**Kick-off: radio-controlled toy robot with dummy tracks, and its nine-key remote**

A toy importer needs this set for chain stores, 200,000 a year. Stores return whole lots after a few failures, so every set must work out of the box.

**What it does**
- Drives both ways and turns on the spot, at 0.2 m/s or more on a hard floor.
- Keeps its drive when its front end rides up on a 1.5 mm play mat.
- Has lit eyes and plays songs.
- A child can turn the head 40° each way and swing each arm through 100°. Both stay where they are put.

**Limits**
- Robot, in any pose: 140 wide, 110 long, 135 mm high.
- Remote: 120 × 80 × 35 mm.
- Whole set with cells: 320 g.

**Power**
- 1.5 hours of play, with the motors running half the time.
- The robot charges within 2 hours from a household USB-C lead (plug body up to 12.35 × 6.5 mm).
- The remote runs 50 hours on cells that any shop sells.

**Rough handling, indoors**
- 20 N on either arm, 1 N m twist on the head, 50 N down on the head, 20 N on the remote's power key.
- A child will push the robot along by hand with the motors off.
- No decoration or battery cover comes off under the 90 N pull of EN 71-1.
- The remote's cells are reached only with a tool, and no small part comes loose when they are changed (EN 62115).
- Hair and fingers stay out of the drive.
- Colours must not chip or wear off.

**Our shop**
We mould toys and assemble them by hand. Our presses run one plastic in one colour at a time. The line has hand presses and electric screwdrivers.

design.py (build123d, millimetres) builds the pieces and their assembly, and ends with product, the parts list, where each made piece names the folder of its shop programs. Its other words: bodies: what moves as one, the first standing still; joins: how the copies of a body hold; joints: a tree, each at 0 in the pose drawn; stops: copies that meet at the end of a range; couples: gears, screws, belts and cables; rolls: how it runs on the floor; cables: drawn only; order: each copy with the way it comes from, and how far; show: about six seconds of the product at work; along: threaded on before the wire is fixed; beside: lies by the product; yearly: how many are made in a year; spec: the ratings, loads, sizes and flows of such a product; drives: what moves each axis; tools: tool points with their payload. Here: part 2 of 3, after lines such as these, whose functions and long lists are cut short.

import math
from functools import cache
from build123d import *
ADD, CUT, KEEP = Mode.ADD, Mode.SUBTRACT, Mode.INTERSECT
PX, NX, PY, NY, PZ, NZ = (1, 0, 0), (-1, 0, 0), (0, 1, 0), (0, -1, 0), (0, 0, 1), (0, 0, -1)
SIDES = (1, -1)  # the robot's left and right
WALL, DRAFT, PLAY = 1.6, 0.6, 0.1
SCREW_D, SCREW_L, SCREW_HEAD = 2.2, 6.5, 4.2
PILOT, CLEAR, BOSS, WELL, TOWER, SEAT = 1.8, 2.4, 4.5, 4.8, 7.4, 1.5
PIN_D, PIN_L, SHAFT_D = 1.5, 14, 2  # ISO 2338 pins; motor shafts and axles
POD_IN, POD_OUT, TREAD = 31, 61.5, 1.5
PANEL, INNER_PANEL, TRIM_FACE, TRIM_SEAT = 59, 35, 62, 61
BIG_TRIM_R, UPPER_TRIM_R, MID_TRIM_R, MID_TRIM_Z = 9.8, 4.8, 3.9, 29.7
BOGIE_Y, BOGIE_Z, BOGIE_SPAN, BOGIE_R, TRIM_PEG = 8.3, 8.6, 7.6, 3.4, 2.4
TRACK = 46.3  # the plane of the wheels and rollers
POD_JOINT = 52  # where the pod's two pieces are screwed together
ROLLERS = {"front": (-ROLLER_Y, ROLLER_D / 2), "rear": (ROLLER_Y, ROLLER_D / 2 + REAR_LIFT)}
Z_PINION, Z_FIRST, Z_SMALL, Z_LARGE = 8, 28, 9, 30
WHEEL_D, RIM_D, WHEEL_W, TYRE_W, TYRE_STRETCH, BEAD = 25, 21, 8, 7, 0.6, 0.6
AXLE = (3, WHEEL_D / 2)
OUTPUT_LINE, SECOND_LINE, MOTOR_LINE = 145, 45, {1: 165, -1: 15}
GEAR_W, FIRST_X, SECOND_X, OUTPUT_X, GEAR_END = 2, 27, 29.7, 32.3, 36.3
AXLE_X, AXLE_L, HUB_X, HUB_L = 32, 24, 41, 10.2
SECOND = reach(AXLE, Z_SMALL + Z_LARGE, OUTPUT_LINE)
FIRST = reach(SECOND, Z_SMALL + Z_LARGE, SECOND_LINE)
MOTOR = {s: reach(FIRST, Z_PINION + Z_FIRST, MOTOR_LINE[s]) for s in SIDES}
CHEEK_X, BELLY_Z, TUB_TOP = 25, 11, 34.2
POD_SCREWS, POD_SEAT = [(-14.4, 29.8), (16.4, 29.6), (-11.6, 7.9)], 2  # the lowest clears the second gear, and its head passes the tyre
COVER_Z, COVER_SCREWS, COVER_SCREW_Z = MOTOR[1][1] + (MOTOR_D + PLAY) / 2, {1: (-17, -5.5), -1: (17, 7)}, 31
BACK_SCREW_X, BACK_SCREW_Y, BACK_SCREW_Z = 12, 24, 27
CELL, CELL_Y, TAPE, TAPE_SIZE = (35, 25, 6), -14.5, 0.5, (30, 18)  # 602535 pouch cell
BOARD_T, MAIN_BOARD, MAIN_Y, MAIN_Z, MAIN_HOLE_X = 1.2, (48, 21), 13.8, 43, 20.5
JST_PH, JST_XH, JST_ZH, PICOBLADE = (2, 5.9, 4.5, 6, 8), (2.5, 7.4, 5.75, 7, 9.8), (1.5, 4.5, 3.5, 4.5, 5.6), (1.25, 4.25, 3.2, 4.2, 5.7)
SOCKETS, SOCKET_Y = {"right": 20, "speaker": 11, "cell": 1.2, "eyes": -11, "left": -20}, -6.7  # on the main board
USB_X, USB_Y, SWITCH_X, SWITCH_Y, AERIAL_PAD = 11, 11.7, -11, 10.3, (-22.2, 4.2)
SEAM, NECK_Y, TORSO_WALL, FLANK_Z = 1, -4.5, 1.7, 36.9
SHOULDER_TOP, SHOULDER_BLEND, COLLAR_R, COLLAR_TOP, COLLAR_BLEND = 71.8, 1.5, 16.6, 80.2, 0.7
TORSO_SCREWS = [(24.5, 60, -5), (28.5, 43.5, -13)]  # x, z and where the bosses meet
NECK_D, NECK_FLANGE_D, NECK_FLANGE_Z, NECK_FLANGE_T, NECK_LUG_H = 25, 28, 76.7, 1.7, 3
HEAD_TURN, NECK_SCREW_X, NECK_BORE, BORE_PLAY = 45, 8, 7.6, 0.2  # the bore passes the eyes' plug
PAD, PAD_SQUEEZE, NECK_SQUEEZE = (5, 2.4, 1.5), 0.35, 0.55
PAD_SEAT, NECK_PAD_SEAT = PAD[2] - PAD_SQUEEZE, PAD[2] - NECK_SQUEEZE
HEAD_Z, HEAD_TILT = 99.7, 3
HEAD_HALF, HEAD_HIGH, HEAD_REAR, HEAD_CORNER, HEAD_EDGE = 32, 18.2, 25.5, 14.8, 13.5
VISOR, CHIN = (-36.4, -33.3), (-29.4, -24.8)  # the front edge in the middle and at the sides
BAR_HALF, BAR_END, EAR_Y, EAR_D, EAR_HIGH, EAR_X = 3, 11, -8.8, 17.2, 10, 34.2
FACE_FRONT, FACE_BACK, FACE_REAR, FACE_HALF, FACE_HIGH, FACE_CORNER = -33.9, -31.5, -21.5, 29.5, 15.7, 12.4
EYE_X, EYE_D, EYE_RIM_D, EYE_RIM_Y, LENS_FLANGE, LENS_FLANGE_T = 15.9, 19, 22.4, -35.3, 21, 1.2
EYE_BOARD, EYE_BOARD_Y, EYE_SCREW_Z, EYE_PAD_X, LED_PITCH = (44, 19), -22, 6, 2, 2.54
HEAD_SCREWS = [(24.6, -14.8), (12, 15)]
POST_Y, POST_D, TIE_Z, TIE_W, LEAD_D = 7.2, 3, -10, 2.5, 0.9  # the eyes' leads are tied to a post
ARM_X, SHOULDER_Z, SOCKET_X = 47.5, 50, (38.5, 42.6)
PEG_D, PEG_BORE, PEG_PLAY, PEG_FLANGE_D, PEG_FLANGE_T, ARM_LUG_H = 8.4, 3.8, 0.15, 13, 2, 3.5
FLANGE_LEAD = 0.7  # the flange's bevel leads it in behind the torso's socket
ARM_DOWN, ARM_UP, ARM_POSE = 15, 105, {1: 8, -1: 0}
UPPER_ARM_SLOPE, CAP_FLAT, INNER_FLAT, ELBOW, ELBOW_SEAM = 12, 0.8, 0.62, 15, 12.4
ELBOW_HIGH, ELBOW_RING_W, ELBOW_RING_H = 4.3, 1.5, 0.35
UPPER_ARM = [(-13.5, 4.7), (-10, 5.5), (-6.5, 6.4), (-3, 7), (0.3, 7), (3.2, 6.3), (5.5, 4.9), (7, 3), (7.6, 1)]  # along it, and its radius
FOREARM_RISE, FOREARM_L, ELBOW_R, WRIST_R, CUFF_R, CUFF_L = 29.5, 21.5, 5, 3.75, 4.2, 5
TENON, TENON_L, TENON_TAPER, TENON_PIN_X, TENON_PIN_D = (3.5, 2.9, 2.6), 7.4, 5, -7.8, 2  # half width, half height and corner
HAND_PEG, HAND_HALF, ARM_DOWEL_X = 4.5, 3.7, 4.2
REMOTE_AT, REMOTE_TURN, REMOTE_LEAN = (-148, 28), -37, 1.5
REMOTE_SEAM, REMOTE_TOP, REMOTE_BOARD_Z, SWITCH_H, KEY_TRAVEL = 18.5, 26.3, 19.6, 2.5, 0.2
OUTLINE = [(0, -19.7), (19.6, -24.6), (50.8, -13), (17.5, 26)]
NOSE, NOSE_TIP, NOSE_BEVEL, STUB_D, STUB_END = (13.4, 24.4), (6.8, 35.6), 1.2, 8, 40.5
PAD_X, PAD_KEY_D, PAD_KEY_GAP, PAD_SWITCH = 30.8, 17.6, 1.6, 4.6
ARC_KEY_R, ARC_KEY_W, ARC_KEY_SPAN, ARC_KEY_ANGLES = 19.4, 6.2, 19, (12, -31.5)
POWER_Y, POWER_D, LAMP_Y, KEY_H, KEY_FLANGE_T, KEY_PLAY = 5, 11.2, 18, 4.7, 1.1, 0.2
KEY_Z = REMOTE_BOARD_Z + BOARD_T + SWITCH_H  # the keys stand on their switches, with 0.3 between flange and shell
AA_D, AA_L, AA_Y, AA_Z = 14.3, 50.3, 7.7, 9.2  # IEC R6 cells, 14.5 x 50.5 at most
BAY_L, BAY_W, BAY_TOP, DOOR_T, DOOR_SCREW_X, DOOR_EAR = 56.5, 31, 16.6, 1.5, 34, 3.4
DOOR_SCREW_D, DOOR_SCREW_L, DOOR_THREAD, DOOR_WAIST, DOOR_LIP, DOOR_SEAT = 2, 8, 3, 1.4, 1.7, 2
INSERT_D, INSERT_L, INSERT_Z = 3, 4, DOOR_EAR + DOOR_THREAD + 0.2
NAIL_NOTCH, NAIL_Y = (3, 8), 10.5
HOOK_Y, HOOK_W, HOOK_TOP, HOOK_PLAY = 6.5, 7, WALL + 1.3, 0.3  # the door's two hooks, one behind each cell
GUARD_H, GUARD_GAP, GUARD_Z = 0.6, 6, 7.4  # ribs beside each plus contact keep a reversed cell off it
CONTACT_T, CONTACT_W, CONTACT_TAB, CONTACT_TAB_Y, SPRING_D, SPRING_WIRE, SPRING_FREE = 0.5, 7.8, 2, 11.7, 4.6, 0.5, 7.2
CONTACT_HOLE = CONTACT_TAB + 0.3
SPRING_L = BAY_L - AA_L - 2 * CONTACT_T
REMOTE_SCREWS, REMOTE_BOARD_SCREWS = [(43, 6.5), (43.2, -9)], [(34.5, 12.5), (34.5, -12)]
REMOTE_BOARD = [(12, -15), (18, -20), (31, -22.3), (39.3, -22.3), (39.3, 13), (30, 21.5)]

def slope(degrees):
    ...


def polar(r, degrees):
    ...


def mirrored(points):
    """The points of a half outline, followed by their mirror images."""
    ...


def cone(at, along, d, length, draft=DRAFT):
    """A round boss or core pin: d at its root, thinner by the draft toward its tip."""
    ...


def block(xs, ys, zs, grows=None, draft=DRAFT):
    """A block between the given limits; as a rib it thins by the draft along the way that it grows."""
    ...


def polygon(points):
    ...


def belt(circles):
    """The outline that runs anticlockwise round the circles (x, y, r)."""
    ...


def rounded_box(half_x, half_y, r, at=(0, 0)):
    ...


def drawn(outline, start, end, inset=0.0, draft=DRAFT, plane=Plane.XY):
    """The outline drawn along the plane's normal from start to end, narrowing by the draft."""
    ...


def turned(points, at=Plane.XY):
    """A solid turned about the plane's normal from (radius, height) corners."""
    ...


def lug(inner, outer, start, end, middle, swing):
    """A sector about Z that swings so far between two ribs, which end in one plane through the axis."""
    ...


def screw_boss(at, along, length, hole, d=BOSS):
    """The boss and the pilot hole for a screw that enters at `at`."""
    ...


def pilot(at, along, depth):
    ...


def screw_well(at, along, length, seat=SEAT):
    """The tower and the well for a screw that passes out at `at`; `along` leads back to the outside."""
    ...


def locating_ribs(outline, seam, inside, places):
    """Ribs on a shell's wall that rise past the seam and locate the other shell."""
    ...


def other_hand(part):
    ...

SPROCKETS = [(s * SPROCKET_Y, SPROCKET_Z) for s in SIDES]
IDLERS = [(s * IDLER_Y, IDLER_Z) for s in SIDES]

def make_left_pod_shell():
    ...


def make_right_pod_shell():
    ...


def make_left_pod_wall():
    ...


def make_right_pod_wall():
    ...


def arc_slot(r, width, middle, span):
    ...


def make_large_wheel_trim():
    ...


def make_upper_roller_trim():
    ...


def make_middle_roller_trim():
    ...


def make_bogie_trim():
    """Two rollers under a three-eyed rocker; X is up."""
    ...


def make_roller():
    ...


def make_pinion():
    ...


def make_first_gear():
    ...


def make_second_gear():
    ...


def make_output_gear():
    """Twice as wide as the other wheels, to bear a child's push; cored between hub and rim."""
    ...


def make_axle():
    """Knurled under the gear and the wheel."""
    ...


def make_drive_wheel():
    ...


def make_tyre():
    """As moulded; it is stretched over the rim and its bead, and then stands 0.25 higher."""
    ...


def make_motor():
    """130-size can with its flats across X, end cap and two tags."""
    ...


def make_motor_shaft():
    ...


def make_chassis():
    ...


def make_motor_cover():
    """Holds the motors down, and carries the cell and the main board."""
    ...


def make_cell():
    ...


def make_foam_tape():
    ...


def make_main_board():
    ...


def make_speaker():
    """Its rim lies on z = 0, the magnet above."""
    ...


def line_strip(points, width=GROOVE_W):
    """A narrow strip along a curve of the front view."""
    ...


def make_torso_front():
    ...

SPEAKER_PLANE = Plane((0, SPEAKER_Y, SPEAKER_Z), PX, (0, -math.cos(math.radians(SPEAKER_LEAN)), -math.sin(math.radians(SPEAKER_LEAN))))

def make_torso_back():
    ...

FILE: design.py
def make_friction_pad():
    """Self-adhesive on z = 0."""
    with BuildPart() as pad:
        with BuildSketch():
            RectangleRounded(*PAD[:2], 0.5)
        extrude(amount=PAD[2])
    return pad.part


def make_neck_pad():
    """The same outline, cut from foam."""
    with BuildPart() as pad:
        add(make_friction_pad())
    return pad.part


NECK_TOP = Plane((0, 0, HEAD_Z), PX, (0, slope(HEAD_TILT), 1)).offset(-HEAD_HIGH)


def make_neck():
    """A cup whose sloping top is screwed under the head; the lug under its flange meets two ribs in the nape."""
    r, flange_top = NECK_D / 2, NECK_FLANGE_Z + NECK_FLANGE_T
    with BuildPart() as neck:
        add(turned([(0, NECK_FLANGE_Z), (NECK_FLANGE_D / 2, NECK_FLANGE_Z), (NECK_FLANGE_D / 2, flange_top - 0.3), (NECK_FLANGE_D / 2 - 0.3, flange_top), (r, flange_top),
                    (r, COLLAR_TOP), (r - 0.1, 84), (0, 84)]).split(NECK_TOP, Keep.BOTTOM))
        add(cone((0, 0, NECK_FLANGE_Z), PZ, NECK_D - 2 * WALL, 8).split(NECK_TOP.offset(-SEAT), Keep.BOTTOM), mode=CUT)
        add(lug(r - WALL + 0.05, r - 0.2, NECK_FLANGE_Z + 0.5, NECK_FLANGE_Z - NECK_LUG_H, -90, 2 * HEAD_TURN))
        add(cone(NECK_TOP.origin, NECK_TOP.z_dir, NECK_BORE + 2.4, 1.4, 3))
        for x, d in ((0, NECK_BORE), (NECK_SCREW_X, CLEAR + 0.1), (-NECK_SCREW_X, CLEAR + 0.1)):
            add(cone(NECK_TOP.from_local_coords((x, 0, 0)) - Vector(0, 0, 2), PZ, d, 4, 0), mode=CUT)
    return neck.part


# ---------------------------------------------------------------- head

HEAD_PLAN = rounded_box(HEAD_HALF, 45, HEAD_CORNER, (0, HEAD_REAR - 45))


@cache
def head_body(way, inset):
    """The upper (way = 1) or lower half of the head, running on far ahead."""
    with BuildPart() as body:
        add(drawn(HEAD_PLAN, 1, inset - HEAD_HIGH, inset, 2))
        fillet(body.faces().sort_by(Axis.Z)[0].edges(), HEAD_EDGE - inset)
    return body.part.mirror(Plane.XY) if way > 0 else body.part


def head_front(edge, way):
    """All that lies behind the shell's front edge, which is bowed in plan."""
    def outline(inset):
        a, b = Vector(-HEAD_HALF - 1, edge[1] + inset + 0.3), Vector(HEAD_HALF + 1, edge[1] + inset + 0.3)
        return Wire([Edge.make_three_point_arc(a, (0, edge[0] + inset), b), *Wire.make_polygon([b, (b.X, 40), (a.X, 40), a], False).edges()])
    return drawn(outline, 0, way * 20, draft=-3)


def ear_outline(inset):
    """The disc's tall skirt on its bar, seen from the side."""
    r, h = EAR_D / 2 - inset, BAR_HALF - inset
    run = math.sqrt(r * r - h * h)
    p = [(FACE_REAR + 0.2 + inset, -h), (EAR_Y - run, -h), (EAR_Y, inset - EAR_HIGH), (EAR_Y + run, -h), (BAR_END - BAR_HALF, -h), (BAR_END - inset, 0)]
    p += [(y, -z) for y, z in p[-2::-1]]
    return Wire([Edge.make_line(*p[0:2]), Edge.make_three_point_arc(*p[1:4]), Edge.make_line(*p[3:5]), Edge.make_three_point_arc(*p[4:7]),
                 Edge.make_line(*p[6:8]), Edge.make_three_point_arc(*p[7:10]), Edge.make_line(*p[9:11]), Edge.make_line(p[10], p[0])])


def ear_slots():
    return [drawn(ear_outline, s * 24, s * 35, -PLAY, 0, Plane.YZ) + block((s * 24, s * 35), (-40, FACE_REAR + 1), (-BAR_HALF - PLAY, BAR_HALF + PLAY)) for s in SIDES]


def head_shell(way, edge):
    inside, roof = head_body(way, WALL / 2), way * (HEAD_HIGH - 1)
    with BuildPart() as shell:
        add(head_body(way, 0))
        add(head_body(way, WALL), mode=CUT)
        add(head_front(edge, way), mode=KEEP)
        add(ear_slots(), mode=CUT)
        fillet([e for e in shell.edges() if e.length < 2 * WALL and e.center().Y < edge[1] + 2 and abs(e.center().Z) < BAR_HALF + 1], 1.2)  # the corners above and below the bars
        for s in SIDES:
            add(block((s * 25.5, s * (HEAD_HALF - WALL - 1.75)), (1.5, 2.9), (way * 0.5, roof), (0, 0, -way)) & inside)  # backs the ear
            add(block((s * 11, s * 12.3), (FACE_REAR + PLAY, FACE_REAR + 4), (roof, way * 13.5), (0, 0, -way)))  # backs the face
        add(block((-15, 15), (FACE_REAR - 2.9, FACE_REAR - 1.5), (roof, way * (FACE_HIGH + PLAY)), (0, 0, -way)))  # holds the face's flange
    return shell.part


def make_head_top():
    with BuildPart() as top:
        add(head_shell(1, VISOR))
        add(drawn(rounded_box(13, 13, 6, (0, -6)), HEAD_HIGH - 0.2, HEAD_HIGH + 0.35, draft=45))  # the panel on the crown
        for x, y in mirrored(HEAD_SCREWS):
            boss, hole = screw_boss((x, y, 0), PZ, HEAD_HIGH, 14 if abs(x) > 20 else 14.5, BOSS - 0.1)
            add(boss & head_body(1, WALL / 2))
            add(hole, mode=CUT)
    return top.part


def make_head_bottom():
    inside = head_body(-1, WALL / 2)
    with BuildPart() as bottom:
        add(head_shell(-1, CHIN))
        for x, y in mirrored(HEAD_SCREWS):
            tower, well = screw_well((x, y, 0), NZ, HEAD_HIGH + 1)
            add(tower & inside)
            add(well, mode=CUT)
        # Ribs behind the seam, the neck's pilot and its two bosses
        add(locating_ribs(HEAD_PLAN, 0, inside, [((x - 0.75, x + 0.75), (17, 30)) for x in (-20, 0, 20)]))
        add(cone((0, 0, -HEAD_HIGH), PZ, NECK_BORE + 2.6, 3, 3), mode=CUT)
        add(cone((0, POST_Y, 1 - HEAD_HIGH), PZ, POST_D + 0.16, TIE_Z + TIE_W + HEAD_HIGH))
        for s in SIDES:
            add(cone((s * NECK_SCREW_X, 0, 1 - HEAD_HIGH), PZ, BOSS + 0.1, 5))
            add(pilot((s * NECK_SCREW_X, 0, -HEAD_HIGH), PZ, 7), mode=CUT)
    return bottom.part


FACE_PLANE = Plane((0, 0, 0), PX, PY)


def make_face_plate():
    outline = rounded_box(FACE_HALF, FACE_HIGH, FACE_CORNER)
    with BuildPart() as face:
        with BuildSketch(FACE_PLANE.offset(FACE_REAR)):
            RectangleRounded(2 * FACE_HALF, 2 * FACE_HIGH, FACE_CORNER)
        extrude(amount=-14, taper=DRAFT)
        add(Solid.make_cylinder(450, 60, Plane((0, FACE_FRONT + 450, -30), x_dir=PY)), mode=KEEP)
        fillet(face.faces().sort_by(Axis.Y)[0].edges(), 2.4)
        for s in SIDES:
            add(block((-15, 15), (FACE_REAR - 1.4, FACE_REAR), (s * (FACE_HIGH - 1), s * (FACE_HIGH + 0.8))))  # the flange
            add(drawn(polygon([(FACE_HALF - 1.2, FACE_REAR), (FACE_HALF - 1.2, -31), (FACE_HALF - 0.4, -31), (HEAD_HALF - 0.9, -28), (HEAD_HALF - 0.5, FACE_REAR)]), -BAR_HALF, BAR_HALF, draft=0).moved(Rot(0, 90 - 90 * s, 0))
                & block((-40, 40), (FACE_REAR, -34), (-BAR_HALF, BAR_HALF), NY))  # the front of the ear's bar
            add(cone((s * EYE_X, FACE_BACK - 0.3, 0), NY, EYE_RIM_D + 1.6, FACE_BACK - 0.3 - EYE_RIM_Y, 13))
        add(drawn(outline, FACE_REAR + 1, FACE_BACK, 1.5, plane=FACE_PLANE), mode=CUT)
        for s in SIDES:
            add(cone((s * EYE_X, EYE_RIM_Y - 1, 0), PY, EYE_D + 0.3, 6), mode=CUT)
            boss, hole = screw_boss((0, EYE_BOARD_Y, s * EYE_SCREW_Z), NY, EYE_BOARD_Y - FACE_BACK, 8.5)
            add(boss)
            add(hole, mode=CUT)
    return face.part


def make_eye_lens():
    """A domed cap; its flange lies on z = 0."""
    r, rim, rise = EYE_D / 2, LENS_FLANGE_T + 3.2, 3
    with BuildPart() as lens:
        with BuildSketch(Plane.XZ):
            with BuildLine():
                Polyline((r - 1.5, rim - 0.8), (r - 1.4, 0), (LENS_FLANGE / 2, 0), (LENS_FLANGE / 2, LENS_FLANGE_T), (r, LENS_FLANGE_T), (r - 0.05, rim))
                TangentArc((0, rim + rise), (r - 0.05, rim), tangent=(1, 0))
                TangentArc((0, rim + rise - 1.5), (r - 1.5, rim - 0.8), tangent=(1, 0))
                Line((0, rim + rise - 1.5), (0, rim + rise))
            make_face()
        revolve(axis=Axis.Z)
    return lens.part


def make_reflector():
    """Stands on the eye board at z = 0 and presses the lens into the face."""
    h, r = EYE_BOARD_Y - FACE_BACK - LENS_FLANGE_T, LENS_FLANGE / 2
    with BuildPart() as cup:
        add(turned([(3.05, 0), (4.4, 0), (4.45, 1.2), (r - 0.8, h - 1.2), (r, h - 1.2), (r, h), (r - 1.9, h), (3.1, 1.7)]))
    return cup.part


def make_eye_board():
    with BuildPart() as board:
        with BuildSketch():
            RectangleRounded(*EYE_BOARD, 2)
            with Locations(*[(0, s * EYE_SCREW_Z) for s in SIDES]):
                Circle(CLEAR / 2, mode=CUT)
            with Locations(*[(s * EYE_X + t * LED_PITCH / 2, 0) for s in SIDES for t in SIDES]):
                Circle(0.45, mode=CUT)
        extrude(amount=BOARD_T)
    return board.part


def make_led(d):
    with BuildPart() as led:
        add([cone((0, 0, 0), PZ, d + 0.8, 1, 0), cone((0, 0, 0), PZ, d, 1.72 * d, 0)])
        fillet(led.edges().sort_by(Axis.Z)[-1], d / 2 - 0.05)
        add([cone((s * LED_PITCH / 2, 0, 0), NZ, 0.6, BOARD_T + 0.8, 0) for s in SIDES])
    return led.part


def make_cable_tie():
    """Drawn tight round the post, on Z, and the two leads ahead of it."""
    loop = belt([(0, 0, POST_D / 2), (0, -(POST_D + LEAD_D) / 2, LEAD_D + 0.15)])
    with BuildPart() as tie:
        add([drawn(loop, -TIE_W / 2, TIE_W / 2, -1, 0), block((-1.8, 1.8), (POST_D / 2 + 0.5, POST_D / 2 + 4), (-2.2, 2.2))])
        add(drawn(loop, -TIE_W, TIE_W, draft=0), mode=CUT)
    return tie.part


def make_ear():
    """The disc and the rear of its bar; Z points out of the head."""
    inner = HEAD_HALF - WALL - 0.5
    with BuildPart() as ear:
        add(drawn(ear_outline, inner, HEAD_HALF - 0.5, 0.03))
        add([block(ys, (-BAR_HALF - 1.2, BAR_HALF + 1.2), (inner - 1.3, inner)) for ys in ((FACE_REAR + 1.5, EAR_Y - 7.4), (EAR_Y + 7.4, 8))])  # the flanges behind the shells
        with BuildSketch(Plane((EAR_Y, 0, HEAD_HALF - 0.5))):
            Ellipse(EAR_D / 2 - 0.3, EAR_HIGH - 0.2)
        with BuildSketch(Plane((EAR_Y, 0, EAR_X))):
            Ellipse(EAR_D / 2 - 0.8, EAR_D / 2 - 0.7)
        loft()
        fillet(ear.edges().sort_by(Axis.Z)[-1], 0.5)
        add(cone((EAR_Y, 0, inner - 2), PZ, EAR_D - 3.6, EAR_X - inner + 0.4, 5), mode=CUT)
    return ear.part


# ---------------------------------------------------------------- arms

@cache
def egg(inset, flat=CAP_FLAT):
    """Half the upper arm, along X; flat is its height over its half width, but it grows round toward the elbow."""
    wires = []
    for k, (x, r) in enumerate(UPPER_ARM):
        a, b = UPPER_ARM[max(k - 1, 0)], UPPER_ARM[min(k + 1, len(UPPER_ARM) - 1)]
        out = Vector(a[1] - b[1], b[0] - a[0]).normalized() * inset
        wide, high = max(r - out.Y, 0.5), max(max(r * flat, ELBOW_HIGH * (x < 0)) - out.Y, 0.5)
        arch = [Vector(x - out.X, wide * math.cos(t), high * math.sin(t) - 0.15) for t in (math.radians(d) for d in range(-15, 196, 30))]
        wires.append(Wire([Edge.make_spline(arch, parameters=list(range(len(arch)))), Edge.make_line(arch[-1], arch[0])]))
    return Solid.make_loft(wires)


def tenon(play=0.0):
    """The forearm's tapered tenon, as it lies in the upper arm."""
    return drawn(rounded_box(*TENON), -ELBOW_SEAM - 0.3, TENON_L - ELBOW_SEAM + 4 * play, -play, TENON_TAPER, Plane.YZ)


def upper_arm_half(flat):
    with BuildPart() as half:
        add(egg(0, flat) & block((-ELBOW_SEAM, 20), (-20, 20), (0, 20)))
        add(egg(-ELBOW_RING_H, flat) & block((-ELBOW_SEAM, ELBOW_RING_W - ELBOW_SEAM), (-20, 20), (0, 20)))
        add(egg(WALL + 0.2, flat) & block((TENON_L - 0.4 - ELBOW_SEAM, 20), (-20, 20), (-1, 20), PZ), mode=CUT)
        add(tenon(0.05), mode=CUT)
    return half.part


@cache
def make_left_arm_cap():
    """The ribbed outside of the upper arm."""
    with BuildPart() as lines:
        with BuildSketch():
            for x, top in ((-7, 2.8), (-4.9, 3.3), (-2.8, 3.6), (-0.7, 3.7), (1.4, 3.4), (3.4, 2.8)):
                add(line_strip([(x + 0.9, top), (x, -0.5), (x - 0.9, -4.7 + max(x, 0) * 0.4)], 0.5))
            add(line_strip([(-8.8, -4.3), (-4.5, -4.6), (0.2, -5)], 0.5))
        extrude(amount=8)
        add(egg(0.35), mode=CUT)
    with BuildPart() as cap:
        add(upper_arm_half(CAP_FLAT))
        add(lines.part, mode=CUT)
        add(cone((ARM_DOWEL_X, 0, 0), PZ, 3.6, 6, -DRAFT) & egg(1))
        add(cone((ARM_DOWEL_X, 0, 0), PZ, 1.6, 2.3, 0), mode=CUT)
    return cap.part


def make_right_arm_cap():
    return other_hand(make_left_arm_cap())


@cache
def make_left_upper_arm():
    """The inside of the upper arm. Its flanged peg lies in the torso's seam, and the lug on the flange ends its swing."""
    inner, outer = (x - ARM_X for x in SOCKET_X)
    end, hollow = inner - PEG_FLANGE_T, egg(1, INNER_FLAT).mirror(Plane.XY)
    with BuildPart() as arm:
        add(upper_arm_half(INNER_FLAT).mirror(Plane.XY))
        add(turned([(0, -1), (5.3, -1), (5.25, outer + 0.45), (5, outer + PEG_PLAY), (PEG_D / 2, outer + PEG_PLAY), (PEG_D / 2, inner - PEG_PLAY), (PEG_FLANGE_D / 2 - 0.8, inner - PEG_PLAY), (PEG_FLANGE_D / 2, inner - FLANGE_LEAD),
                    (PEG_FLANGE_D / 2, end), (0, end)]) - hollow)
        add(cone((0, 0, 0), NZ, PEG_D + 2.8, 4, -DRAFT) & hollow)  # the hub carries the peg's torque to the mortise
        add(tenon(0.05), mode=CUT)
        add(cone((TENON_PIN_X, 0, -3), PZ, TENON_PIN_D, 5.2))  # pins the tenon
        add(lug(PEG_BORE / 2 + 1, PEG_FLANGE_D / 2 - 0.1, end + 0.5, end - ARM_LUG_H, 180 + (ARM_UP - ARM_DOWN) / 2 - UPPER_ARM_SLOPE, ARM_UP + ARM_DOWN))
        add(cone((0, 0, 0), NZ, PEG_BORE, 0.1 - end), mode=CUT)
        add(cone((ARM_DOWEL_X, 0, 0), PZ, 1.55, 2, 2))
    return arm.part


def make_right_upper_arm():
    return other_hand(make_left_upper_arm())


ELBOW_BEND = FOREARM_RISE + UPPER_ARM_SLOPE


def make_forearm():
    """Along X from the middle of the elbow; its tenon is pinned and cemented between the halves of the upper arm."""
    cuff, socket = FOREARM_L - CUFF_L, Plane.XY.rotated((0, 0, 180 + ELBOW_BEND))
    with BuildPart() as forearm:
        with BuildSketch(Plane((0, 0, 0), PX, (0, 1, 1))):
            with BuildLine():
                RadiusArc((-ELBOW_R, 0), (0, ELBOW_R), ELBOW_R)
                TangentArc((0, ELBOW_R), (cuff, WRIST_R), tangent=(1, 0))
                Polyline((cuff, WRIST_R), (cuff + 0.3, CUFF_R - 0.1), (FOREARM_L - 0.4, CUFF_R), (FOREARM_L, CUFF_R - 0.4), (FOREARM_L, 0), (-ELBOW_R, 0))
            make_face()
        revolve(axis=Axis.X)
        seam = ELBOW - ELBOW_SEAM - 0.04
        add(block((seam, 12), (-8, 8), (-8, 8)).moved(socket.location), mode=CUT)
        add((tenon() - cone((TENON_PIN_X, 0, -4), PZ, TENON_PIN_D + PLAY, 8, 0)).moved(socket.location * Pos(ELBOW, 0, 0)))
        add(cone((FOREARM_L, 0, 0), NX, HAND_PEG + 0.1, FOREARM_L + 0.5), mode=CUT)
    return forearm.part


@cache
def make_left_hand():
    """Along X from the wrist, Y toward the body: palm, fingers bent in, and the thumb above."""
    fingers = polygon([(0, -3.2), (6.6, -4), (12.3, 1.7), (10.7, 3.3), (5.6, -1.3), (4.2, -0.8), (3.4, 3.2), (0, 3)])
    middle = polygon([(6.4, -4.1), (6.9, -4.2), (13.1, 2), (11.5, 3.6), (6, -1.8)])
    back = polygon([(0.8, -2.5), (0.8, -3.9), (5.2, -4.5), (5.6, -2.5)])
    thumb = polygon([(1.5, 1), (4, 1), (8, 3.3), (7.6, 4.6), (2.5, 4.1)])
    with BuildPart() as hand:
        for s in SIDES:
            add([drawn(fingers, 0, s * HAND_HALF, draft=1.5), drawn(middle, 0, s * 2.2, draft=1.5), drawn(back, 0, s * 2.6, draft=4)])
        add(drawn(thumb, 0, -HAND_HALF - 0.3, draft=3))
        add(turned([(0, -1), (HAND_PEG / 2, -1), (HAND_PEG / 2 - 0.05, 4.5), (HAND_PEG / 2 - 0.4, 5), (0, 5)], Plane((0, 0, 0), z_dir=NX)))
    return hand.part


def make_right_hand():
    return other_hand(make_left_hand())


# ---------------------------------------------------------------- plugs, sockets and switches

def make_lead_socket(series):
    """Two ways, upright, with a slot for the plug's key."""
    x, y, high = series[1] / 2, series[2] / 2, series[3]
    with BuildPart() as socket:
        add(block((-x, x), (-y, y), (0, high)))
        add([block((0.5 - x, x - 0.5), (0.5 - y, y - 0.5), (1.5, high)), block((-0.6, 0.6), (-y, 0), (2.5, high))], mode=CUT)
    return socket.part


def make_lead_plug(series):
    x, y, high, top = series[1] / 2, series[2] / 2, *series[3:]
    with BuildPart() as plug:
        add([block((0.48 - x, x - 0.48), (0.48 - y, y - 0.48), (1.5, high)), block((-0.55, 0.55), (0.05 - y, 0), (2.6, high)), block((0.05 - x, x - 0.05), (0.05 - y, y - 0.05), (high, top))])
    return plug.part


def make_usb_socket():
    """USB-C: the mouth is 8.4 x 2.6, and lies on y = 0."""
    with BuildPart() as socket:
        with BuildSketch(Plane.XZ):
            with Locations((0, 1.6)):
                RectangleRounded(8.95, 3.2, 1.3)
        extrude(amount=6.8)
        add(drawn(rounded_box(4.2, 1.3, 1.1, (0, 1.6)), 0, 6.2, draft=0, plane=Plane.XZ), mode=CUT)
        add(block((-3.3, 3.3), (-1.5, -6.3), (1.25, 1.95)))
    return socket.part


def make_slide_switch():
    with BuildPart() as switch:
        add(block((-4.3, 4.3), (-4.4, 0), (0, 4.4)))
        add([block((-3, 3), (-3, -0.6), (0.6, 3.8)), block((-2, 2), (-1, 0), (1.15, 3.25))], mode=CUT)
    return switch.part


def make_switch_slider():
    with BuildPart() as slider:
        add([block((-2, 2), (-2.95, -0.65), (0.65, 3.75)), block((-1, 1), (-1, 4), (1.2, 3.2))])
    return slider.part


def make_tact_switch():
    with BuildPart() as switch:
        add(block((-2.1, 2.1), (-1.6, 1.6), (0, 1.8)))
        add([cone((0, 0, 0.6), PZ, 2.7, 0.4 + KEY_TRAVEL, 0), cone((0, 0, 1), PZ, 2.1, 1, 0)], mode=CUT)
    return switch.part


def make_tact_button():
    with BuildPart() as button:
        add([cone((0, 0, 0.6 + KEY_TRAVEL), PZ, 2.6, 0.4, 0), cone((0, 0, 1), PZ, 2, SWITCH_H - 1, 0)])
    return button.part


def make_screw():
    """Pan head with a cross recess."""
    with BuildPart() as screw:
        add(turned([(0, -SCREW_L), (0.2, -SCREW_L), (SCREW_D / 2, 1.76 - SCREW_L), (SCREW_D / 2, 0), (SCREW_HEAD / 2, 0), (SCREW_HEAD / 2, 1.06), (1.4, 1.83), (0, 1.83)]))
        add([block((-a, a), (-b, b), (0.8, 2)) for a, b in ((1.1, 0.25), (0.25, 1.1))], mode=CUT)
    return screw.part


def make_door_screw():
    """Captive M2 pan head: waisted between its head and its short thread."""
    r, waist, run = DOOR_SCREW_D / 2, DOOR_WAIST / 2, DOOR_THREAD - DOOR_SCREW_L
    with BuildPart() as screw:
        add(turned([(0, -DOOR_SCREW_L), (r - 0.25, -DOOR_SCREW_L), (r, 0.25 - DOOR_SCREW_L), (r, run), (waist, run), (waist, 0), (2, 0), (2, 0.7), (1.2, 1.6), (0, 1.6)]))
        add([block((-a, a), (-b, b), (0.6, 2)) for a, b in ((1, 0.25), (0.25, 1))], mode=CUT)
    return screw.part


def make_insert():
    with BuildPart() as insert:
        Cylinder(INSERT_D / 2, INSERT_L, align=(Align.CENTER, Align.CENTER, Align.MAX))
        Hole(DOOR_SCREW_D / 2)
    return insert.part

def make_pin():
    with BuildPart() as pin:
        Cylinder(PIN_D / 2, PIN_L, align=(Align.CENTER, Align.CENTER, Align.MIN))
        chamfer(pin.edges().filter_by(GeomType.CIRCLE), 0.15)
    return pin.part


# ---------------------------------------------------------------- remote

def remote_outline(inset):
    """Two lobes and two waists, of tangent arcs."""
    corners = [Vector(p) for p in mirrored(OUTLINE[1:])]
    arcs = [Edge.make_three_point_arc(corners[-1], OUTLINE[0], corners[0])]
    for a, b in zip(corners, corners[1:]):
        arcs.append(Edge.make_tangent_arc(a, arcs[-1].tangent_at(1), b))
    return Wire([Edge.make_three_point_arc(*(e.position_at(u) + e.tangent_at(u).cross(Vector(NZ)) * inset for u in (0, 0.5, 1))) for e in arcs])


@cache
def remote_body(way, inset):
    """The front (way = 1) or the back, with the nose."""
    face, nose, edge = (REMOTE_TOP, REMOTE_TOP + 0.8, 2.7) if way > 0 else (0, 11, 5.5)
    with BuildPart() as body:
        add(drawn(remote_outline, REMOTE_SEAM - way, face - way * inset, inset, 1.5))
        fillet(body.faces().sort_by(Axis.Z)[-(way > 0)].edges(), edge - inset)
        top = nose - way * (inset + 0.8 * (way > 0 and inset > 0) + 0.3 * (inset > 0))
        snout = drawn(polygon(mirrored([(10.9, 18), NOSE, NOSE_TIP])), REMOTE_SEAM - way, top, inset - 0.3, 2)
        add(snout.chamfer(NOSE_BEVEL, None, snout.faces().sort_by(Axis.Z)[-1].edges().sort_by(Axis.Y)[3:5]) if way > 0 and not inset else snout)
    return body.part


def remote_shell(way):
    with BuildPart() as shell:
        add(remote_body(way, 0))
        add(cone((0, NOSE_TIP[1] - 0.5, REMOTE_SEAM), PY, STUB_D + 0.2, STUB_END - NOSE_TIP[1] + 0.5, 7))
        fillet(shell.edges().sort_by(Axis.Y)[-1], 0.7)
        add(remote_body(way, WALL), mode=CUT)
        add(cone((0, NOSE_TIP[1] - 3, REMOTE_SEAM), PY, STUB_D - 3, STUB_END - NOSE_TIP[1] + 1.5, 5), mode=CUT)  # takes the aerial's tip
        add(block((-60, 60), (-50, 50), (REMOTE_SEAM, REMOTE_SEAM + way * 30)), mode=KEEP)
    return shell.part


def pad_key_outline(inset):
    """Half a disc with rounded corners, about the place of its switch."""
    r, corner = PAD_KEY_D / 2, 1.6
    rise = math.degrees(math.asin((PAD_KEY_GAP / 2 + corner) / (r - corner)))
    centre = Vector(polar(r - corner, rise))
    right = [centre + Vector(polar(corner - inset, a)) for a in (-90, rise / 2 - 45, rise)]
    p = [Vector(x, y - PAD_SWITCH) for x, y in mirrored([*((v.X, v.Y) for v in right), (0, r - inset)])]
    return Wire([Edge.make_three_point_arc(*p[0:3]), Edge.make_three_point_arc(*p[2:5]), Edge.make_three_point_arc(*p[4:7]), Edge.make_line(p[6], p[0])])


def arc_key_outline(inset):
    """A slot bent round the pad, about the place of its switch."""
    return arc_slot(ARC_KEY_R, ARC_KEY_W - 2 * inset, -90, ARC_KEY_SPAN).face().outer_wire().moved(Pos(0, ARC_KEY_R))


def power_key_outline(inset):
    return Wire.make_circle(POWER_D / 2 - inset)


PAD_KEYS = [((s * PAD_X + polar(PAD_SWITCH, a)[0], polar(PAD_SWITCH, a)[1]), a - 90) for s, angles in ((-1, (90, 270)), (1, (180, 0))) for a in angles]
ARC_KEYS = [((s * (PAD_X + polar(ARC_KEY_R, a - 90)[0]), polar(ARC_KEY_R, a - 90)[1]), s * a) for s in (-1, 1) for a in ARC_KEY_ANGLES]
KEYS = [*PAD_KEYS, *ARC_KEYS, ((0, POWER_Y), 0)]


def make_remote_front():
    with BuildPart() as front:
        add(remote_shell(1))
        # The shield round the lamp, its two wings, the rings round the pads, and two sunk panels
        with BuildSketch(Plane.XY.offset(REMOTE_TOP - 0.5)) as shield:
            Polygon(*mirrored([(8.4, 6.2), (13.2, 9.8), (10.6, 18), (11.6, 20.5)]), align=None)
            with Locations((0, POWER_Y)):
                Circle(8, mode=CUT)
        extrude(shield.sketch, 1.3)
        for s in SIDES:
            wing = [(s * x, y) for x, y in ((12.5, 9.3), (17.8, 12.8), (21, 24.3), (12, 23.3), (9.5, 18))]
            add(drawn(polygon(wing[::s]), REMOTE_TOP - 1, REMOTE_TOP + 0.4, draft=3))
            add(turned([(9.7, -0.2), (15.6, -0.2), (13.8, 1.1), (11.2, 1.1)], Plane((s * PAD_X, 0, REMOTE_TOP))))
        add(drawn(rounded_box(12.2, 3.4, 1, (0, -5.7)), REMOTE_TOP, REMOTE_TOP - 0.5, draft=20), mode=CUT)
        add(drawn(polygon(mirrored([(8.9, -16.1), (4.3, -11.4)])), REMOTE_TOP, REMOTE_TOP - 0.5, draft=20), mode=CUT)
        lamp = Plane((0, LAMP_Y, REMOTE_TOP + 0.8))
        add(turned([(0, -0.2), (4.3, -0.2), (4, 0.4), (0, 0.4)], lamp))
        add(turned([(0, -4), (1.65, -4), (1.65, -1.4), (2.5, -1.4), (3.3, 0.4), (0, 0.4)], lamp), mode=CUT)
        for outline, keys in ((pad_key_outline, PAD_KEYS), (arc_key_outline, ARC_KEYS), (power_key_outline, KEYS[-1:])):
            hole = drawn(outline, KEY_Z, REMOTE_TOP + 2, -KEY_PLAY, 0) + drawn(outline, REMOTE_TOP - WALL - 0.1, REMOTE_TOP - WALL + 0.7, -KEY_PLAY - 0.3, 25)  # with a lead-in behind
            add([hole.moved(Pos(*at) * Rot(0, 0, turn)) for at, turn in keys], mode=CUT)
        for at in mirrored(REMOTE_SCREWS):
            boss, hole = screw_boss((*at, REMOTE_SEAM), PZ, REMOTE_TOP - WALL - REMOTE_SEAM, 6.6)
            add(boss)
            add(hole, mode=CUT)
    return front.part


def door_outline(inset):
    x, y, ear, end = BAY_L / 2 + 1.4, BAY_W / 2 + 1.4, 3.9, DOOR_SCREW_X + 3.9
    return polygon([(-x, -y), (x, -y), (x, -ear), (end - 2, -ear), (end, 2 - ear), (end, ear - 2), (end - 2, ear), (x, ear), (x, y), (-x, y)])(inset)


def hook_spans(play=0.0):
    return [(s * HOOK_Y - HOOK_W / 2 - play, s * HOOK_Y + HOOK_W / 2 + play) for s in SIDES]


def hook_notches():
    """The door's hooks pass under the bay's end wall."""
    return [block((-BAY_L / 2 - 1.35, 0.5 - BAY_L / 2), ys, (1, HOOK_TOP + 0.5)) for ys in hook_spans(HOOK_PLAY)]


def hook_seats():
    """Behind that wall they lie on the shell."""
    return [block((-BAY_L / 2 - 3.4, -BAY_L / 2 - 1.1), ys, (WALL, BAY_TOP + 2.4), NZ) for ys in hook_spans(HOOK_PLAY + 0.2)]


def nail_notches():
    """A nail gets under the door on either side of its ear."""
    x = BAY_L / 2 + 1
    return [block((x, x + 0.4 + NAIL_NOTCH[0]), (s * NAIL_Y - NAIL_NOTCH[1] / 2, s * NAIL_Y + NAIL_NOTCH[1] / 2), (0, DOOR_T), PZ, 3) for s in SIDES]


def make_remote_back():
    """Its cell bay."""
    x, y, roof = BAY_L / 2, BAY_W / 2, BAY_TOP + 1.4
    with BuildPart() as back:
        add(remote_shell(-1))
        places = [((s * 46, s * 56), (-3.4, -2)) for s in SIDES] + [((s * 28 - 0.7, s * 28 + 0.7), (t * 22.7, t * 32)) for s in SIDES for t in SIDES]
        add(locating_ribs(remote_outline, REMOTE_SEAM, remote_body(-1, WALL / 2), places))
        add([drawn(rounded_box(x + 1.6, y + 1.6, 1.5), 1, roof), drawn(door_outline, 1, DOOR_T + 1.3, -1.3), block((x, DOOR_SCREW_X + 5), (-5.1, 5.1), (1, DOOR_EAR + 1.3), PZ)])
        add(block((x, x + 2.7 + NAIL_NOTCH[0]), (-y - 0.4, y + 0.4), (1, DOOR_T + 1.25), PZ))
        add([drawn(door_outline, 0, DOOR_T), *nail_notches()], mode=CUT)
        add(block((x + 1.5, DOOR_SCREW_X + 3.9), (-3.9, 3.9), (0, DOOR_EAR), PZ), mode=CUT)
        add(block((-x, x), (-y, y), (BAY_TOP, 0), NZ, -DRAFT), mode=CUT)
        add([*hook_seats(), *hook_notches()], mode=CUT)
        add(block((-20, 20), (-0.6, 0.6), (BAY_TOP, BAY_TOP - 4), NZ))
        for s in SIDES:  # the guards of each plus contact, and the signs in the bay's floor
            guards = (AA_Y - GUARD_GAP / 2 - 1.6, AA_Y - GUARD_GAP / 2), (CONTACT_TAB_Y + CONTACT_HOLE / 2 + 0.1, y + 0.8)
            add([block((-s * (x - CONTACT_T - GUARD_H - 0.1), -s * (x + 0.8)), (s * a, s * b), (GUARD_Z, BAY_TOP), NZ) for a, b in guards])
            for at, w, h in ((-s * 14, 3, 0.6), (-s * 14, 0.6, 3), (s * 14, 3, 0.6)):
                add(block((at - w, at + w), (s * AA_Y - h, s * AA_Y + h), (BAY_TOP, BAY_TOP + 0.3)), mode=CUT)
        add([block((s * 20 - 0.6, s * 20 + 0.6), (-14, 14), (roof, REMOTE_BOARD_Z), PZ) for s in SIDES] + [block((-0.6, 0.6), (-14, 10), (roof, REMOTE_BOARD_Z), PZ)])
        add([cone((s * (x - CONTACT_T / 2), t * CONTACT_TAB_Y, BAY_TOP), PZ, CONTACT_HOLE, 2, 0) for s in SIDES for t in SIDES], mode=CUT)
        for at in mirrored(REMOTE_BOARD_SCREWS):
            add(cone((*at, 1), PZ, BOSS + 0.3, REMOTE_BOARD_Z - 1))
            add(pilot((*at, REMOTE_BOARD_Z), NZ, 17), mode=CUT)
        # The insert goes in from inside, so that the door's screw draws it against a shoulder
        r, top = INSERT_D / 2 - 0.03, INSERT_Z + INSERT_L
        add(cone((DOOR_SCREW_X, 0, DOOR_EAR + 1), PZ, 2 * INSERT_D + 0.2, top - DOOR_EAR - 0.6))
        add(turned([(0, 0), (CLEAR / 2, 0), (CLEAR / 2 - 0.04, INSERT_Z), (r, INSERT_Z), (r, top), (r + 0.25, top + 0.4), (0, top + 0.4)], Plane((DOOR_SCREW_X, 0, 0))), mode=CUT)
        for at in mirrored(REMOTE_SCREWS):
            tower, well = screw_well((*at, REMOTE_SEAM), NZ, REMOTE_SEAM + 1)
            add(tower & remote_body(-1, WALL / 2))
            add(well, mode=CUT)
    return back.part


def make_battery_door():
    """Reaches under the shell with two hooks, and is shut by a screw that stays in its lip."""
    x = BAY_L / 2
    with BuildPart() as door:
        add(drawn(door_outline, 0, DOOR_T, 0.2))
        add(cone((DOOR_SCREW_X, 0, DOOR_T), PZ, 7.2, DOOR_EAR - DOOR_T))
        add([cone((DOOR_SCREW_X, 0, 0), PZ, WELL, DOOR_SEAT), cone((DOOR_SCREW_X, 0, 0), PZ, DOOR_LIP, 4, 0)], mode=CUT)
        add([block((x + 0.2, x + 2), (s * NAIL_Y - 3, s * NAIL_Y + 3), (DOOR_T - 0.6, DOOR_T + 1)) for s in SIDES], mode=CUT)  # ledges for a nail
        for ys in hook_spans():
            add([block((-x - 1.1, 0.4 - x), ys, (1, HOOK_TOP)), block((-x - 2.5, -x), ys, (WALL + PLAY, HOOK_TOP))])
        add([block((-22, 22), (s * AA_Y - 0.5, s * AA_Y + 0.5), (1, AA_Z - AA_D / 2 - PLAY)) for s in SIDES])
    return door.part


def key(outline, flange_from=None):
    """A hollow cap with a flange behind the shell, and a post that bears on its switch."""
    with BuildPart() as cap:
        add(drawn(outline, 0, KEY_H, draft=1))
        fillet(cap.faces().sort_by(Axis.Z)[-1].edges(), 0.7)
        add(drawn(outline, 0, KEY_FLANGE_T, -0.8, 0) & block((-20, 20), (flange_from or -20, 20), (0, 2)))
        add(drawn(outline, 0, KEY_H - 1.5, 1.2, 1), mode=CUT)
        add(cone((0, 0, KEY_H - 1), NZ, 1.8, KEY_H - 1, 1))
    return cap.part


def make_pad_key():
    with BuildPart() as cap:
        add(key(pad_key_outline, PAD_KEY_GAP / 2 - PAD_SWITCH - 0.4))
        with BuildSketch(Plane.XY.offset(KEY_H)):
            Polygon((-2.3, -1.5), (2.3, -1.5), (0, 1.7), align=None)
        extrude(amount=-0.3, mode=CUT)
    return cap.part


def make_arc_key():
    with BuildPart() as cap:
        add(key(arc_key_outline))
    return cap.part


def make_power_key():
    with BuildPart() as cap:
        add(key(power_key_outline))
        with BuildSketch(Plane.XY.offset(KEY_H)):
            add(arc_slot(2.7, 0.9, -90, 280))
            with Locations((0, 1.9)):
                SlotOverall(3.8, 0.9, rotation=90)
        extrude(amount=-0.3, mode=CUT)
    return cap.part


def make_remote_board():
    with BuildPart() as board:
        with BuildSketch() as plan:
            Polygon(*mirrored(REMOTE_BOARD), align=None)
            fillet(plan.vertices(), 1)
            with Locations(*mirrored(REMOTE_BOARD_SCREWS)):
                Circle(CLEAR / 2, mode=CUT)
            with GridLocations(BAY_L - CONTACT_T, 2 * CONTACT_TAB_Y, 2, 2):
                Circle(CONTACT_HOLE / 2, mode=CUT)
            with Locations(*[(s * LED_PITCH / 2, LAMP_Y) for s in SIDES]):
                Circle(0.45, mode=CUT)
        extrude(amount=BOARD_T)
    return board.part


def contact_outline(both):
    """A plate behind one cell or both, with a tab to the board at each outer edge; the bridge is notched for the guard. y = 0 is the cells' axis."""
    edge, low, high, tip = CONTACT_TAB_Y + CONTACT_TAB / 2, -5, BAY_TOP - AA_Z, REMOTE_BOARD_Z + BOARD_T + 0.8 - AA_Z
    half = [(edge, low), (edge, tip), (edge - CONTACT_TAB, tip), (edge - CONTACT_TAB, high), (edge - CONTACT_W, high)]
    return mirrored([*half, (edge - CONTACT_W, GUARD_Z - AA_Z - 0.3)]) if both else [*half, (edge - CONTACT_W, low)]


def contact(both):
    with BuildPart() as plate:
        with BuildSketch(Plane.XY.offset(-CONTACT_T / 2)) as plan:
            Polygon(*contact_outline(both), align=None)
            fillet(plan.vertices(), 0.3)
        extrude(amount=CONTACT_T)
    return plate.part


def make_cell_terminal():
    return contact(False)


def make_cell_bridge():
    return contact(True)


def make_cell_spring():
    with BuildPart() as spring:
        with BuildSketch():
            Circle(SPRING_D / 2)
            Circle(SPRING_D / 2 - SPRING_WIRE, mode=CUT)
        extrude(amount=SPRING_L)
    return spring.part


def make_aa_cell():
    r = AA_D / 2
    with BuildPart() as cell:
        add(turned([(0, 0), (r - 0.4, 0), (r, 0.5), (r, 48.6), (r - 0.4, 49.1), (2.55, 49.1), (2.55, AA_L), (0, AA_L)]))
    return cell.part


# ---------------------------------------------------------------- places

def facing(at, way, x_dir=None):
    return Plane(origin=at, x_dir=x_dir, z_dir=way).location


def on_shaft(s, x, at, angle=0):
    """A piece on an axis across the robot, with its Z pointing outward."""
    return facing((s * x, *at), (s, 0, 0), (0, *polar(1, angle)))


def meshing(phase, teeth, next_teeth, line):
    """The angle of the next gear, at which its gap takes this gear's tooth."""
    return line + 180 + 180 / next_teeth - (phase - line) * teeth / next_teeth


SECOND_PHASE = meshing(0, Z_LARGE, Z_SMALL, OUTPUT_LINE)
FIRST_PHASE = meshing(SECOND_PHASE, Z_LARGE, Z_SMALL, SECOND_LINE)
PODS = Plane.YZ.location
HEAD = Pos(0, NECK_Y, HEAD_Z) * Rot(-HEAD_TILT, 0, 0)
REMOTE = Pos(REMOTE_AT) * Rot(0, 0, REMOTE_TURN) * Rot(90 - REMOTE_LEAN, 0, 0) * Pos(0, -remote_outline(slope(REMOTE_LEAN)).bounding_box().min.Y, -REMOTE_SEAM)
REMOTE_OUT, REMOTE_IN = (list((REMOTE * Pos(way)).position - REMOTE.position) for way in (PZ, NZ))
MAIN_TOP = Pos(0, MAIN_Y, MAIN_Z + BOARD_T)
UPPER = {s: Pos(s * ARM_X, SEAM, SHOULDER_Z) * PODS * Rot(0, 0, UPPER_ARM_SLOPE - ARM_POSE[s]) for s in SIDES}
FORE = {s: UPPER[s] * Pos(-ELBOW, 0, 0) * Rot(0, 0, 180 - ELBOW_BEND) for s in SIDES}
WRIST = {s: FORE[s] * Pos(FOREARM_L, 0, 0) * Rot(-90 * s, 0, 0) for s in SIDES}
PADS = [facing((s * (SOCKET_X[0] + PAD[1] / 2 + 0.1), SEAM + PEG_D / 2 + PAD_SEAT, SHOULDER_Z), NY, PZ) for s in SIDES]
NECK_PAD = facing((0, NECK_Y + NECK_FLANGE_D / 2 + NECK_PAD_SEAT, NECK_FLANGE_Z + NECK_FLANGE_T - PAD[1] / 2), NY, PX)
SOCKET_AT = {name: MAIN_TOP * Pos(x, SOCKET_Y) for name, x in SOCKETS.items()}
CONTACT_X = (BAY_L - CONTACT_T) / 2
SWITCHES = [REMOTE * Pos(*at, REMOTE_BOARD_Z + BOARD_T) for at, _ in KEYS]
KEY_PLACES = [REMOTE * Pos(*at, KEY_Z) * Rot(0, 0, turn) for at, turn in KEYS]

# The screws, by what they hold; each lies with its Z toward the driver
SCREWS = {
    "left wall": [on_shaft(1, POD_IN + POD_SEAT, at) for at in POD_SCREWS],
    "right wall": [on_shaft(-1, POD_IN + POD_SEAT, at) for at in POD_SCREWS],
    "left shell": [on_shaft(1, POD_JOINT + SEAT, at) for at in SPROCKETS],
    "right shell": [on_shaft(-1, POD_JOINT + SEAT, at) for at in SPROCKETS],
    "cover": [facing((*COVER_SCREWS[s], COVER_SCREW_Z - SEAT), NZ) for s in SIDES],
    "main board": [MAIN_TOP * Pos(s * MAIN_HOLE_X, 0, 0) for s in SIDES],
    "torso": [facing((x, y + SEAT, z), PY) for x, y, z in [(s * x, y, z) for s in SIDES for x, z, y in TORSO_SCREWS]],
    "back": [facing((s * BACK_SCREW_X, BACK_SCREW_Y + SEAT, BACK_SCREW_Z), PY) for s in SIDES],
    "eye board": [HEAD * facing((0, EYE_BOARD_Y + BOARD_T, s * EYE_SCREW_Z), PY) for s in SIDES],
    "neck": [HEAD * facing((s * NECK_SCREW_X, 0, -HEAD_HIGH - SEAT), NZ) for s in SIDES],
    "head": [HEAD * facing((*at, -SEAT), NZ) for at in mirrored(HEAD_SCREWS)],
    "remote board": [REMOTE * Pos(*at, REMOTE_BOARD_Z + BOARD_T) for at in mirrored(REMOTE_BOARD_SCREWS)],
    "remote": [REMOTE * facing((*at, REMOTE_SEAM - SEAT), NZ) for at in mirrored(REMOTE_SCREWS)],
}

if __name__ == "__main__":
    screw, pin, roller, lens, reflector, ear, forearm = make_screw(), make_pin(), make_roller(), make_eye_lens(), make_reflector(), make_ear(), make_forearm()
    large, upper, middle, bogie = make_large_wheel_trim(), make_upper_roller_trim(), make_middle_roller_trim(), make_bogie_trim()
    socket, plug, tact, button, pad_key, arc_key = make_lead_socket(JST_PH), make_lead_plug(JST_PH), make_tact_switch(), make_tact_button(), make_pad_key(), make_arc_key()
    assembly = Compound(children=[
        Location() * make_chassis(),  # Chassis-1
        Location() * make_motor_cover(),  # Motor cover-1
        *[on_shaft(s, CHEEK_X - 0.1, MOTOR[s]) * make_motor() for s in SIDES],  # Motor
        *[on_shaft(s, CHEEK_X - 0.1, MOTOR[s]) * make_motor_shaft() for s in SIDES],  # Motor shaft
        *[on_shaft(s, FIRST_X - 0.2, MOTOR[s], meshing(FIRST_PHASE, Z_FIRST, Z_PINION, MOTOR_LINE[s])) * make_pinion() for s in SIDES],  # Pinion
        *[on_shaft(s, FIRST_X, FIRST, FIRST_PHASE) * make_first_gear() for s in SIDES],  # First gear
        *[on_shaft(s, SECOND_X, SECOND, SECOND_PHASE) * make_second_gear() for s in SIDES],  # Second gear
        *[on_shaft(s, OUTPUT_X, AXLE) * make_output_gear() for s in SIDES],  # Output gear
        *[on_shaft(s, AXLE_X, AXLE) * make_axle() for s in SIDES],  # Axle
        *[on_shaft(s, HUB_X, AXLE) * make_drive_wheel() for s in SIDES],  # Drive wheel
        *[on_shaft(s, TRACK - TYRE_W / 2, AXLE, 6) * make_tyre() for s in SIDES],  # Tyre
        *[on_shaft(s, CHEEK_X + 0.1, at) * pin for s in SIDES for at in (FIRST, SECOND)],  # Pin
        *[on_shaft(s, TRACK - PIN_L / 2, at) * pin for s in SIDES for at in ROLLERS.values()],  # Pin
        *[on_shaft(s, TRACK, at) * roller for s in SIDES for at in ROLLERS.values()],  # Roller
        PODS * make_left_pod_wall(),  # Left pod wall-1
        PODS * make_right_pod_wall(),  # Right pod wall-1
        PODS * make_left_pod_shell(),  # Left pod shell-1
        PODS * make_right_pod_shell(),  # Right pod shell-1
        *[on_shaft(s, TRIM_SEAT, at, 100) * large for s in SIDES for at in SPROCKETS],  # Large wheel trim
        *[on_shaft(s, TRIM_SEAT, at, 110) * upper for s in SIDES for at in IDLERS],  # Upper roller trim
        *[on_shaft(s, TRIM_SEAT, (0, MID_TRIM_Z)) * middle for s in SIDES],  # Middle roller trim
        *[on_shaft(s, TRIM_SEAT, (t * BOGIE_Y, BOGIE_Z), 90) * bogie for s in SIDES for t in SIDES],  # Bogie trim
        Pos(0, CELL_Y + 2, COVER_Z + WALL) * make_foam_tape(),  # Foam tape-1
        Pos(0, CELL_Y, COVER_Z + WALL + TAPE) * make_cell(),  # Lithium cell-1
        Pos(0, MAIN_Y, MAIN_Z) * make_main_board(),  # Main board-1
        *[SOCKET_AT[side] * socket for side in ("left", "right")],  # Lead socket
        *[SOCKET_AT[side] * plug for side in ("left", "right")],  # Lead plug
        SOCKET_AT["cell"] * make_lead_socket(JST_XH),  # Cell socket-1
        SOCKET_AT["cell"] * make_lead_plug(JST_XH),  # Cell plug-1
        SOCKET_AT["speaker"] * make_lead_socket(PICOBLADE),  # Speaker socket-1
        SOCKET_AT["speaker"] * make_lead_plug(PICOBLADE),  # Speaker plug-1
        SOCKET_AT["eyes"] * make_lead_socket(JST_ZH),  # Eye socket-1
        SOCKET_AT["eyes"] * make_lead_plug(JST_ZH),  # Eye plug-1
        MAIN_TOP * Pos(USB_X, USB_Y) * make_usb_socket(),  # Charging socket-1
        MAIN_TOP * Pos(SWITCH_X, SWITCH_Y) * make_slide_switch(),  # Power switch-1
        MAIN_TOP * Pos(SWITCH_X + 1, SWITCH_Y) * make_switch_slider(),  # Power slider-1
        Location() * make_torso_front(),  # Torso front-1
        Location() * make_torso_back(),  # Torso back-1
        SPEAKER_PLANE.location * make_speaker(),  # Speaker-1
        *[place * make_friction_pad() for place in PADS],  # Friction pad
        NECK_PAD * make_neck_pad(),  # Neck pad-1
        Pos(0, NECK_Y, 0) * make_neck(),  # Neck-1
        HEAD * Pos(0, POST_Y, TIE_Z) * make_cable_tie(),  # Cable tie-1
        HEAD * make_head_bottom(),  # Head bottom-1
        HEAD * make_head_top(),  # Head top-1
        HEAD * make_face_plate(),  # Face plate-1
        *[HEAD * facing((s * EYE_X, FACE_BACK + LENS_FLANGE_T, 0), NY) * lens for s in SIDES],  # Eye lens
        *[HEAD * facing((s * EYE_X, EYE_BOARD_Y, 0), NY) * reflector for s in SIDES],  # Reflector
        HEAD * facing((0, EYE_BOARD_Y + BOARD_T, 0), NY, PX) * make_eye_board(),  # Eye board-1
        *[HEAD * facing((s * EYE_X, EYE_BOARD_Y, 0), NY, PX) * make_led(5) for s in SIDES],  # Eye LED
        *[HEAD * facing((0, 0, 0), (s, 0, 0), PY) * ear for s in SIDES],  # Ear
        UPPER[1] * make_left_upper_arm(),  # Left upper arm-1
        UPPER[-1] * make_right_upper_arm(),  # Right upper arm-1
        UPPER[1] * make_left_arm_cap(),  # Left arm cap-1
        UPPER[-1] * make_right_arm_cap(),  # Right arm cap-1
        *[FORE[s] * forearm for s in SIDES],  # Forearm
        WRIST[1] * make_left_hand(),  # Left hand-1
        WRIST[-1] * make_right_hand(),  # Right hand-1
        REMOTE * make_remote_back(),  # Remote back-1
        REMOTE * make_remote_front(),  # Remote front-1
        REMOTE * make_battery_door(),  # Battery door-1
        REMOTE * facing((DOOR_SCREW_X, 0, DOOR_SEAT), NZ) * make_door_screw(),  # Door screw-1
        REMOTE * Pos(DOOR_SCREW_X, 0, INSERT_Z + INSERT_L) * make_insert(),  # Door insert-1
        REMOTE * Pos(0, 0, REMOTE_BOARD_Z) * make_remote_board(),  # Remote board-1
        REMOTE * Pos(0, LAMP_Y, REMOTE_BOARD_Z + BOARD_T) * make_led(3),  # Remote LED-1
        *[place * tact for place in SWITCHES],  # Tact switch
        *[place * button for place in SWITCHES],  # Tact button
        *[place * pad_key for place in KEY_PLACES[:4]],  # Pad key
        *[place * arc_key for place in KEY_PLACES[4:8]],  # Arc key
        KEY_PLACES[8] * make_power_key(),  # Power key-1
        *[REMOTE * facing((-CONTACT_X, 0, AA_Z), (s, 0, 0), (0, s, 0)) * make_cell_terminal() for s in SIDES],  # Cell terminal
        REMOTE * facing((CONTACT_X, 0, AA_Z), PX, PY) * make_cell_bridge(),  # Cell bridge-1
        *[REMOTE * facing((s * (BAY_L / 2 - CONTACT_T), s * AA_Y, AA_Z), (-s, 0, 0)) * make_cell_spring() for s in SIDES],  # Cell spring
        *[REMOTE * facing((s * (BAY_L / 2 - CONTACT_T - SPRING_L), s * AA_Y, AA_Z), (-s, 0, 0)) * make_aa_cell() for s in SIDES],  # AA cell
        *[place * screw for places in SCREWS.values() for place in places],  # Screw
    ])


# ---------------------------------------------------------------- product

def copies(name, *numbers):
    return [f"{name}-{n}" for n in numbers]


def screws(what):
    first = sum(len(places) for places in list(SCREWS.values())[:list(SCREWS).index(what)])
    return copies("Screw", *range(first + 1, first + len(SCREWS[what]) + 1))


def spot(place, *at):
    return list((place * Pos(*at)).position)


def aim(place, way):
    return list((place * Pos(way)).position - place.position)


def put(names, way=None, travel=20):
    return {"put": [names] if isinstance(names, str) else names, **({"from": list(way), "travel": travel} if way else {})}


def drive_in(what, travel=30):
    return put(screws(what), aim(SCREWS[what][0], PZ), travel)


def plug_in(name):
    """Its plug comes from behind, while the back is off, and is pushed down."""
    return {"put": [PLUG_COPIES[name]], "path": [[0, 0, 8], [0, 30, 0]]}


def made(material, finish, *names):
    return {name: {"folder": name.lower().replace(" ", "_"), "material": material, "finish": finish} for name in names}


def unit(name, **parts):
    return {part.replace("_", " "): {"bought": name, "finish": finish, "grams": grams} for part, (finish, grams) in parts.items()}


def lead(colour, *through):
    return {"d": LEAD_D, "finish": f"{colour} plastic", "through": [[body, list(at), list(way)] for body, at, way in through]}


HANDS = {1: "left", -1: "right"}
NUMBER = {1: 1, -1: 2}
PLUG_COPIES = {"left": "Lead plug-1", "right": "Lead plug-2", "cell": "Cell plug-1", "speaker": "Speaker plug-1", "eyes": "Eye plug-1"}
SOCKET_COPIES = [copy.replace("plug", "socket") for copy in PLUG_COPIES.values()]
KEY_NAMES = ["forward key", "reverse key", "left key", "right key", "sound key", "dance key", "eyes key", "song key", "power key"]
KEY_COPIES = copies("Pad key", 1, 2, 3, 4) + copies("Arc key", 1, 2, 3, 4) + ["Power key-1"]
bodies, joins, joints, stops, couples, drives, cables, order = {"base": ["Chassis-1"]}, [], [], [], [], [], [], []
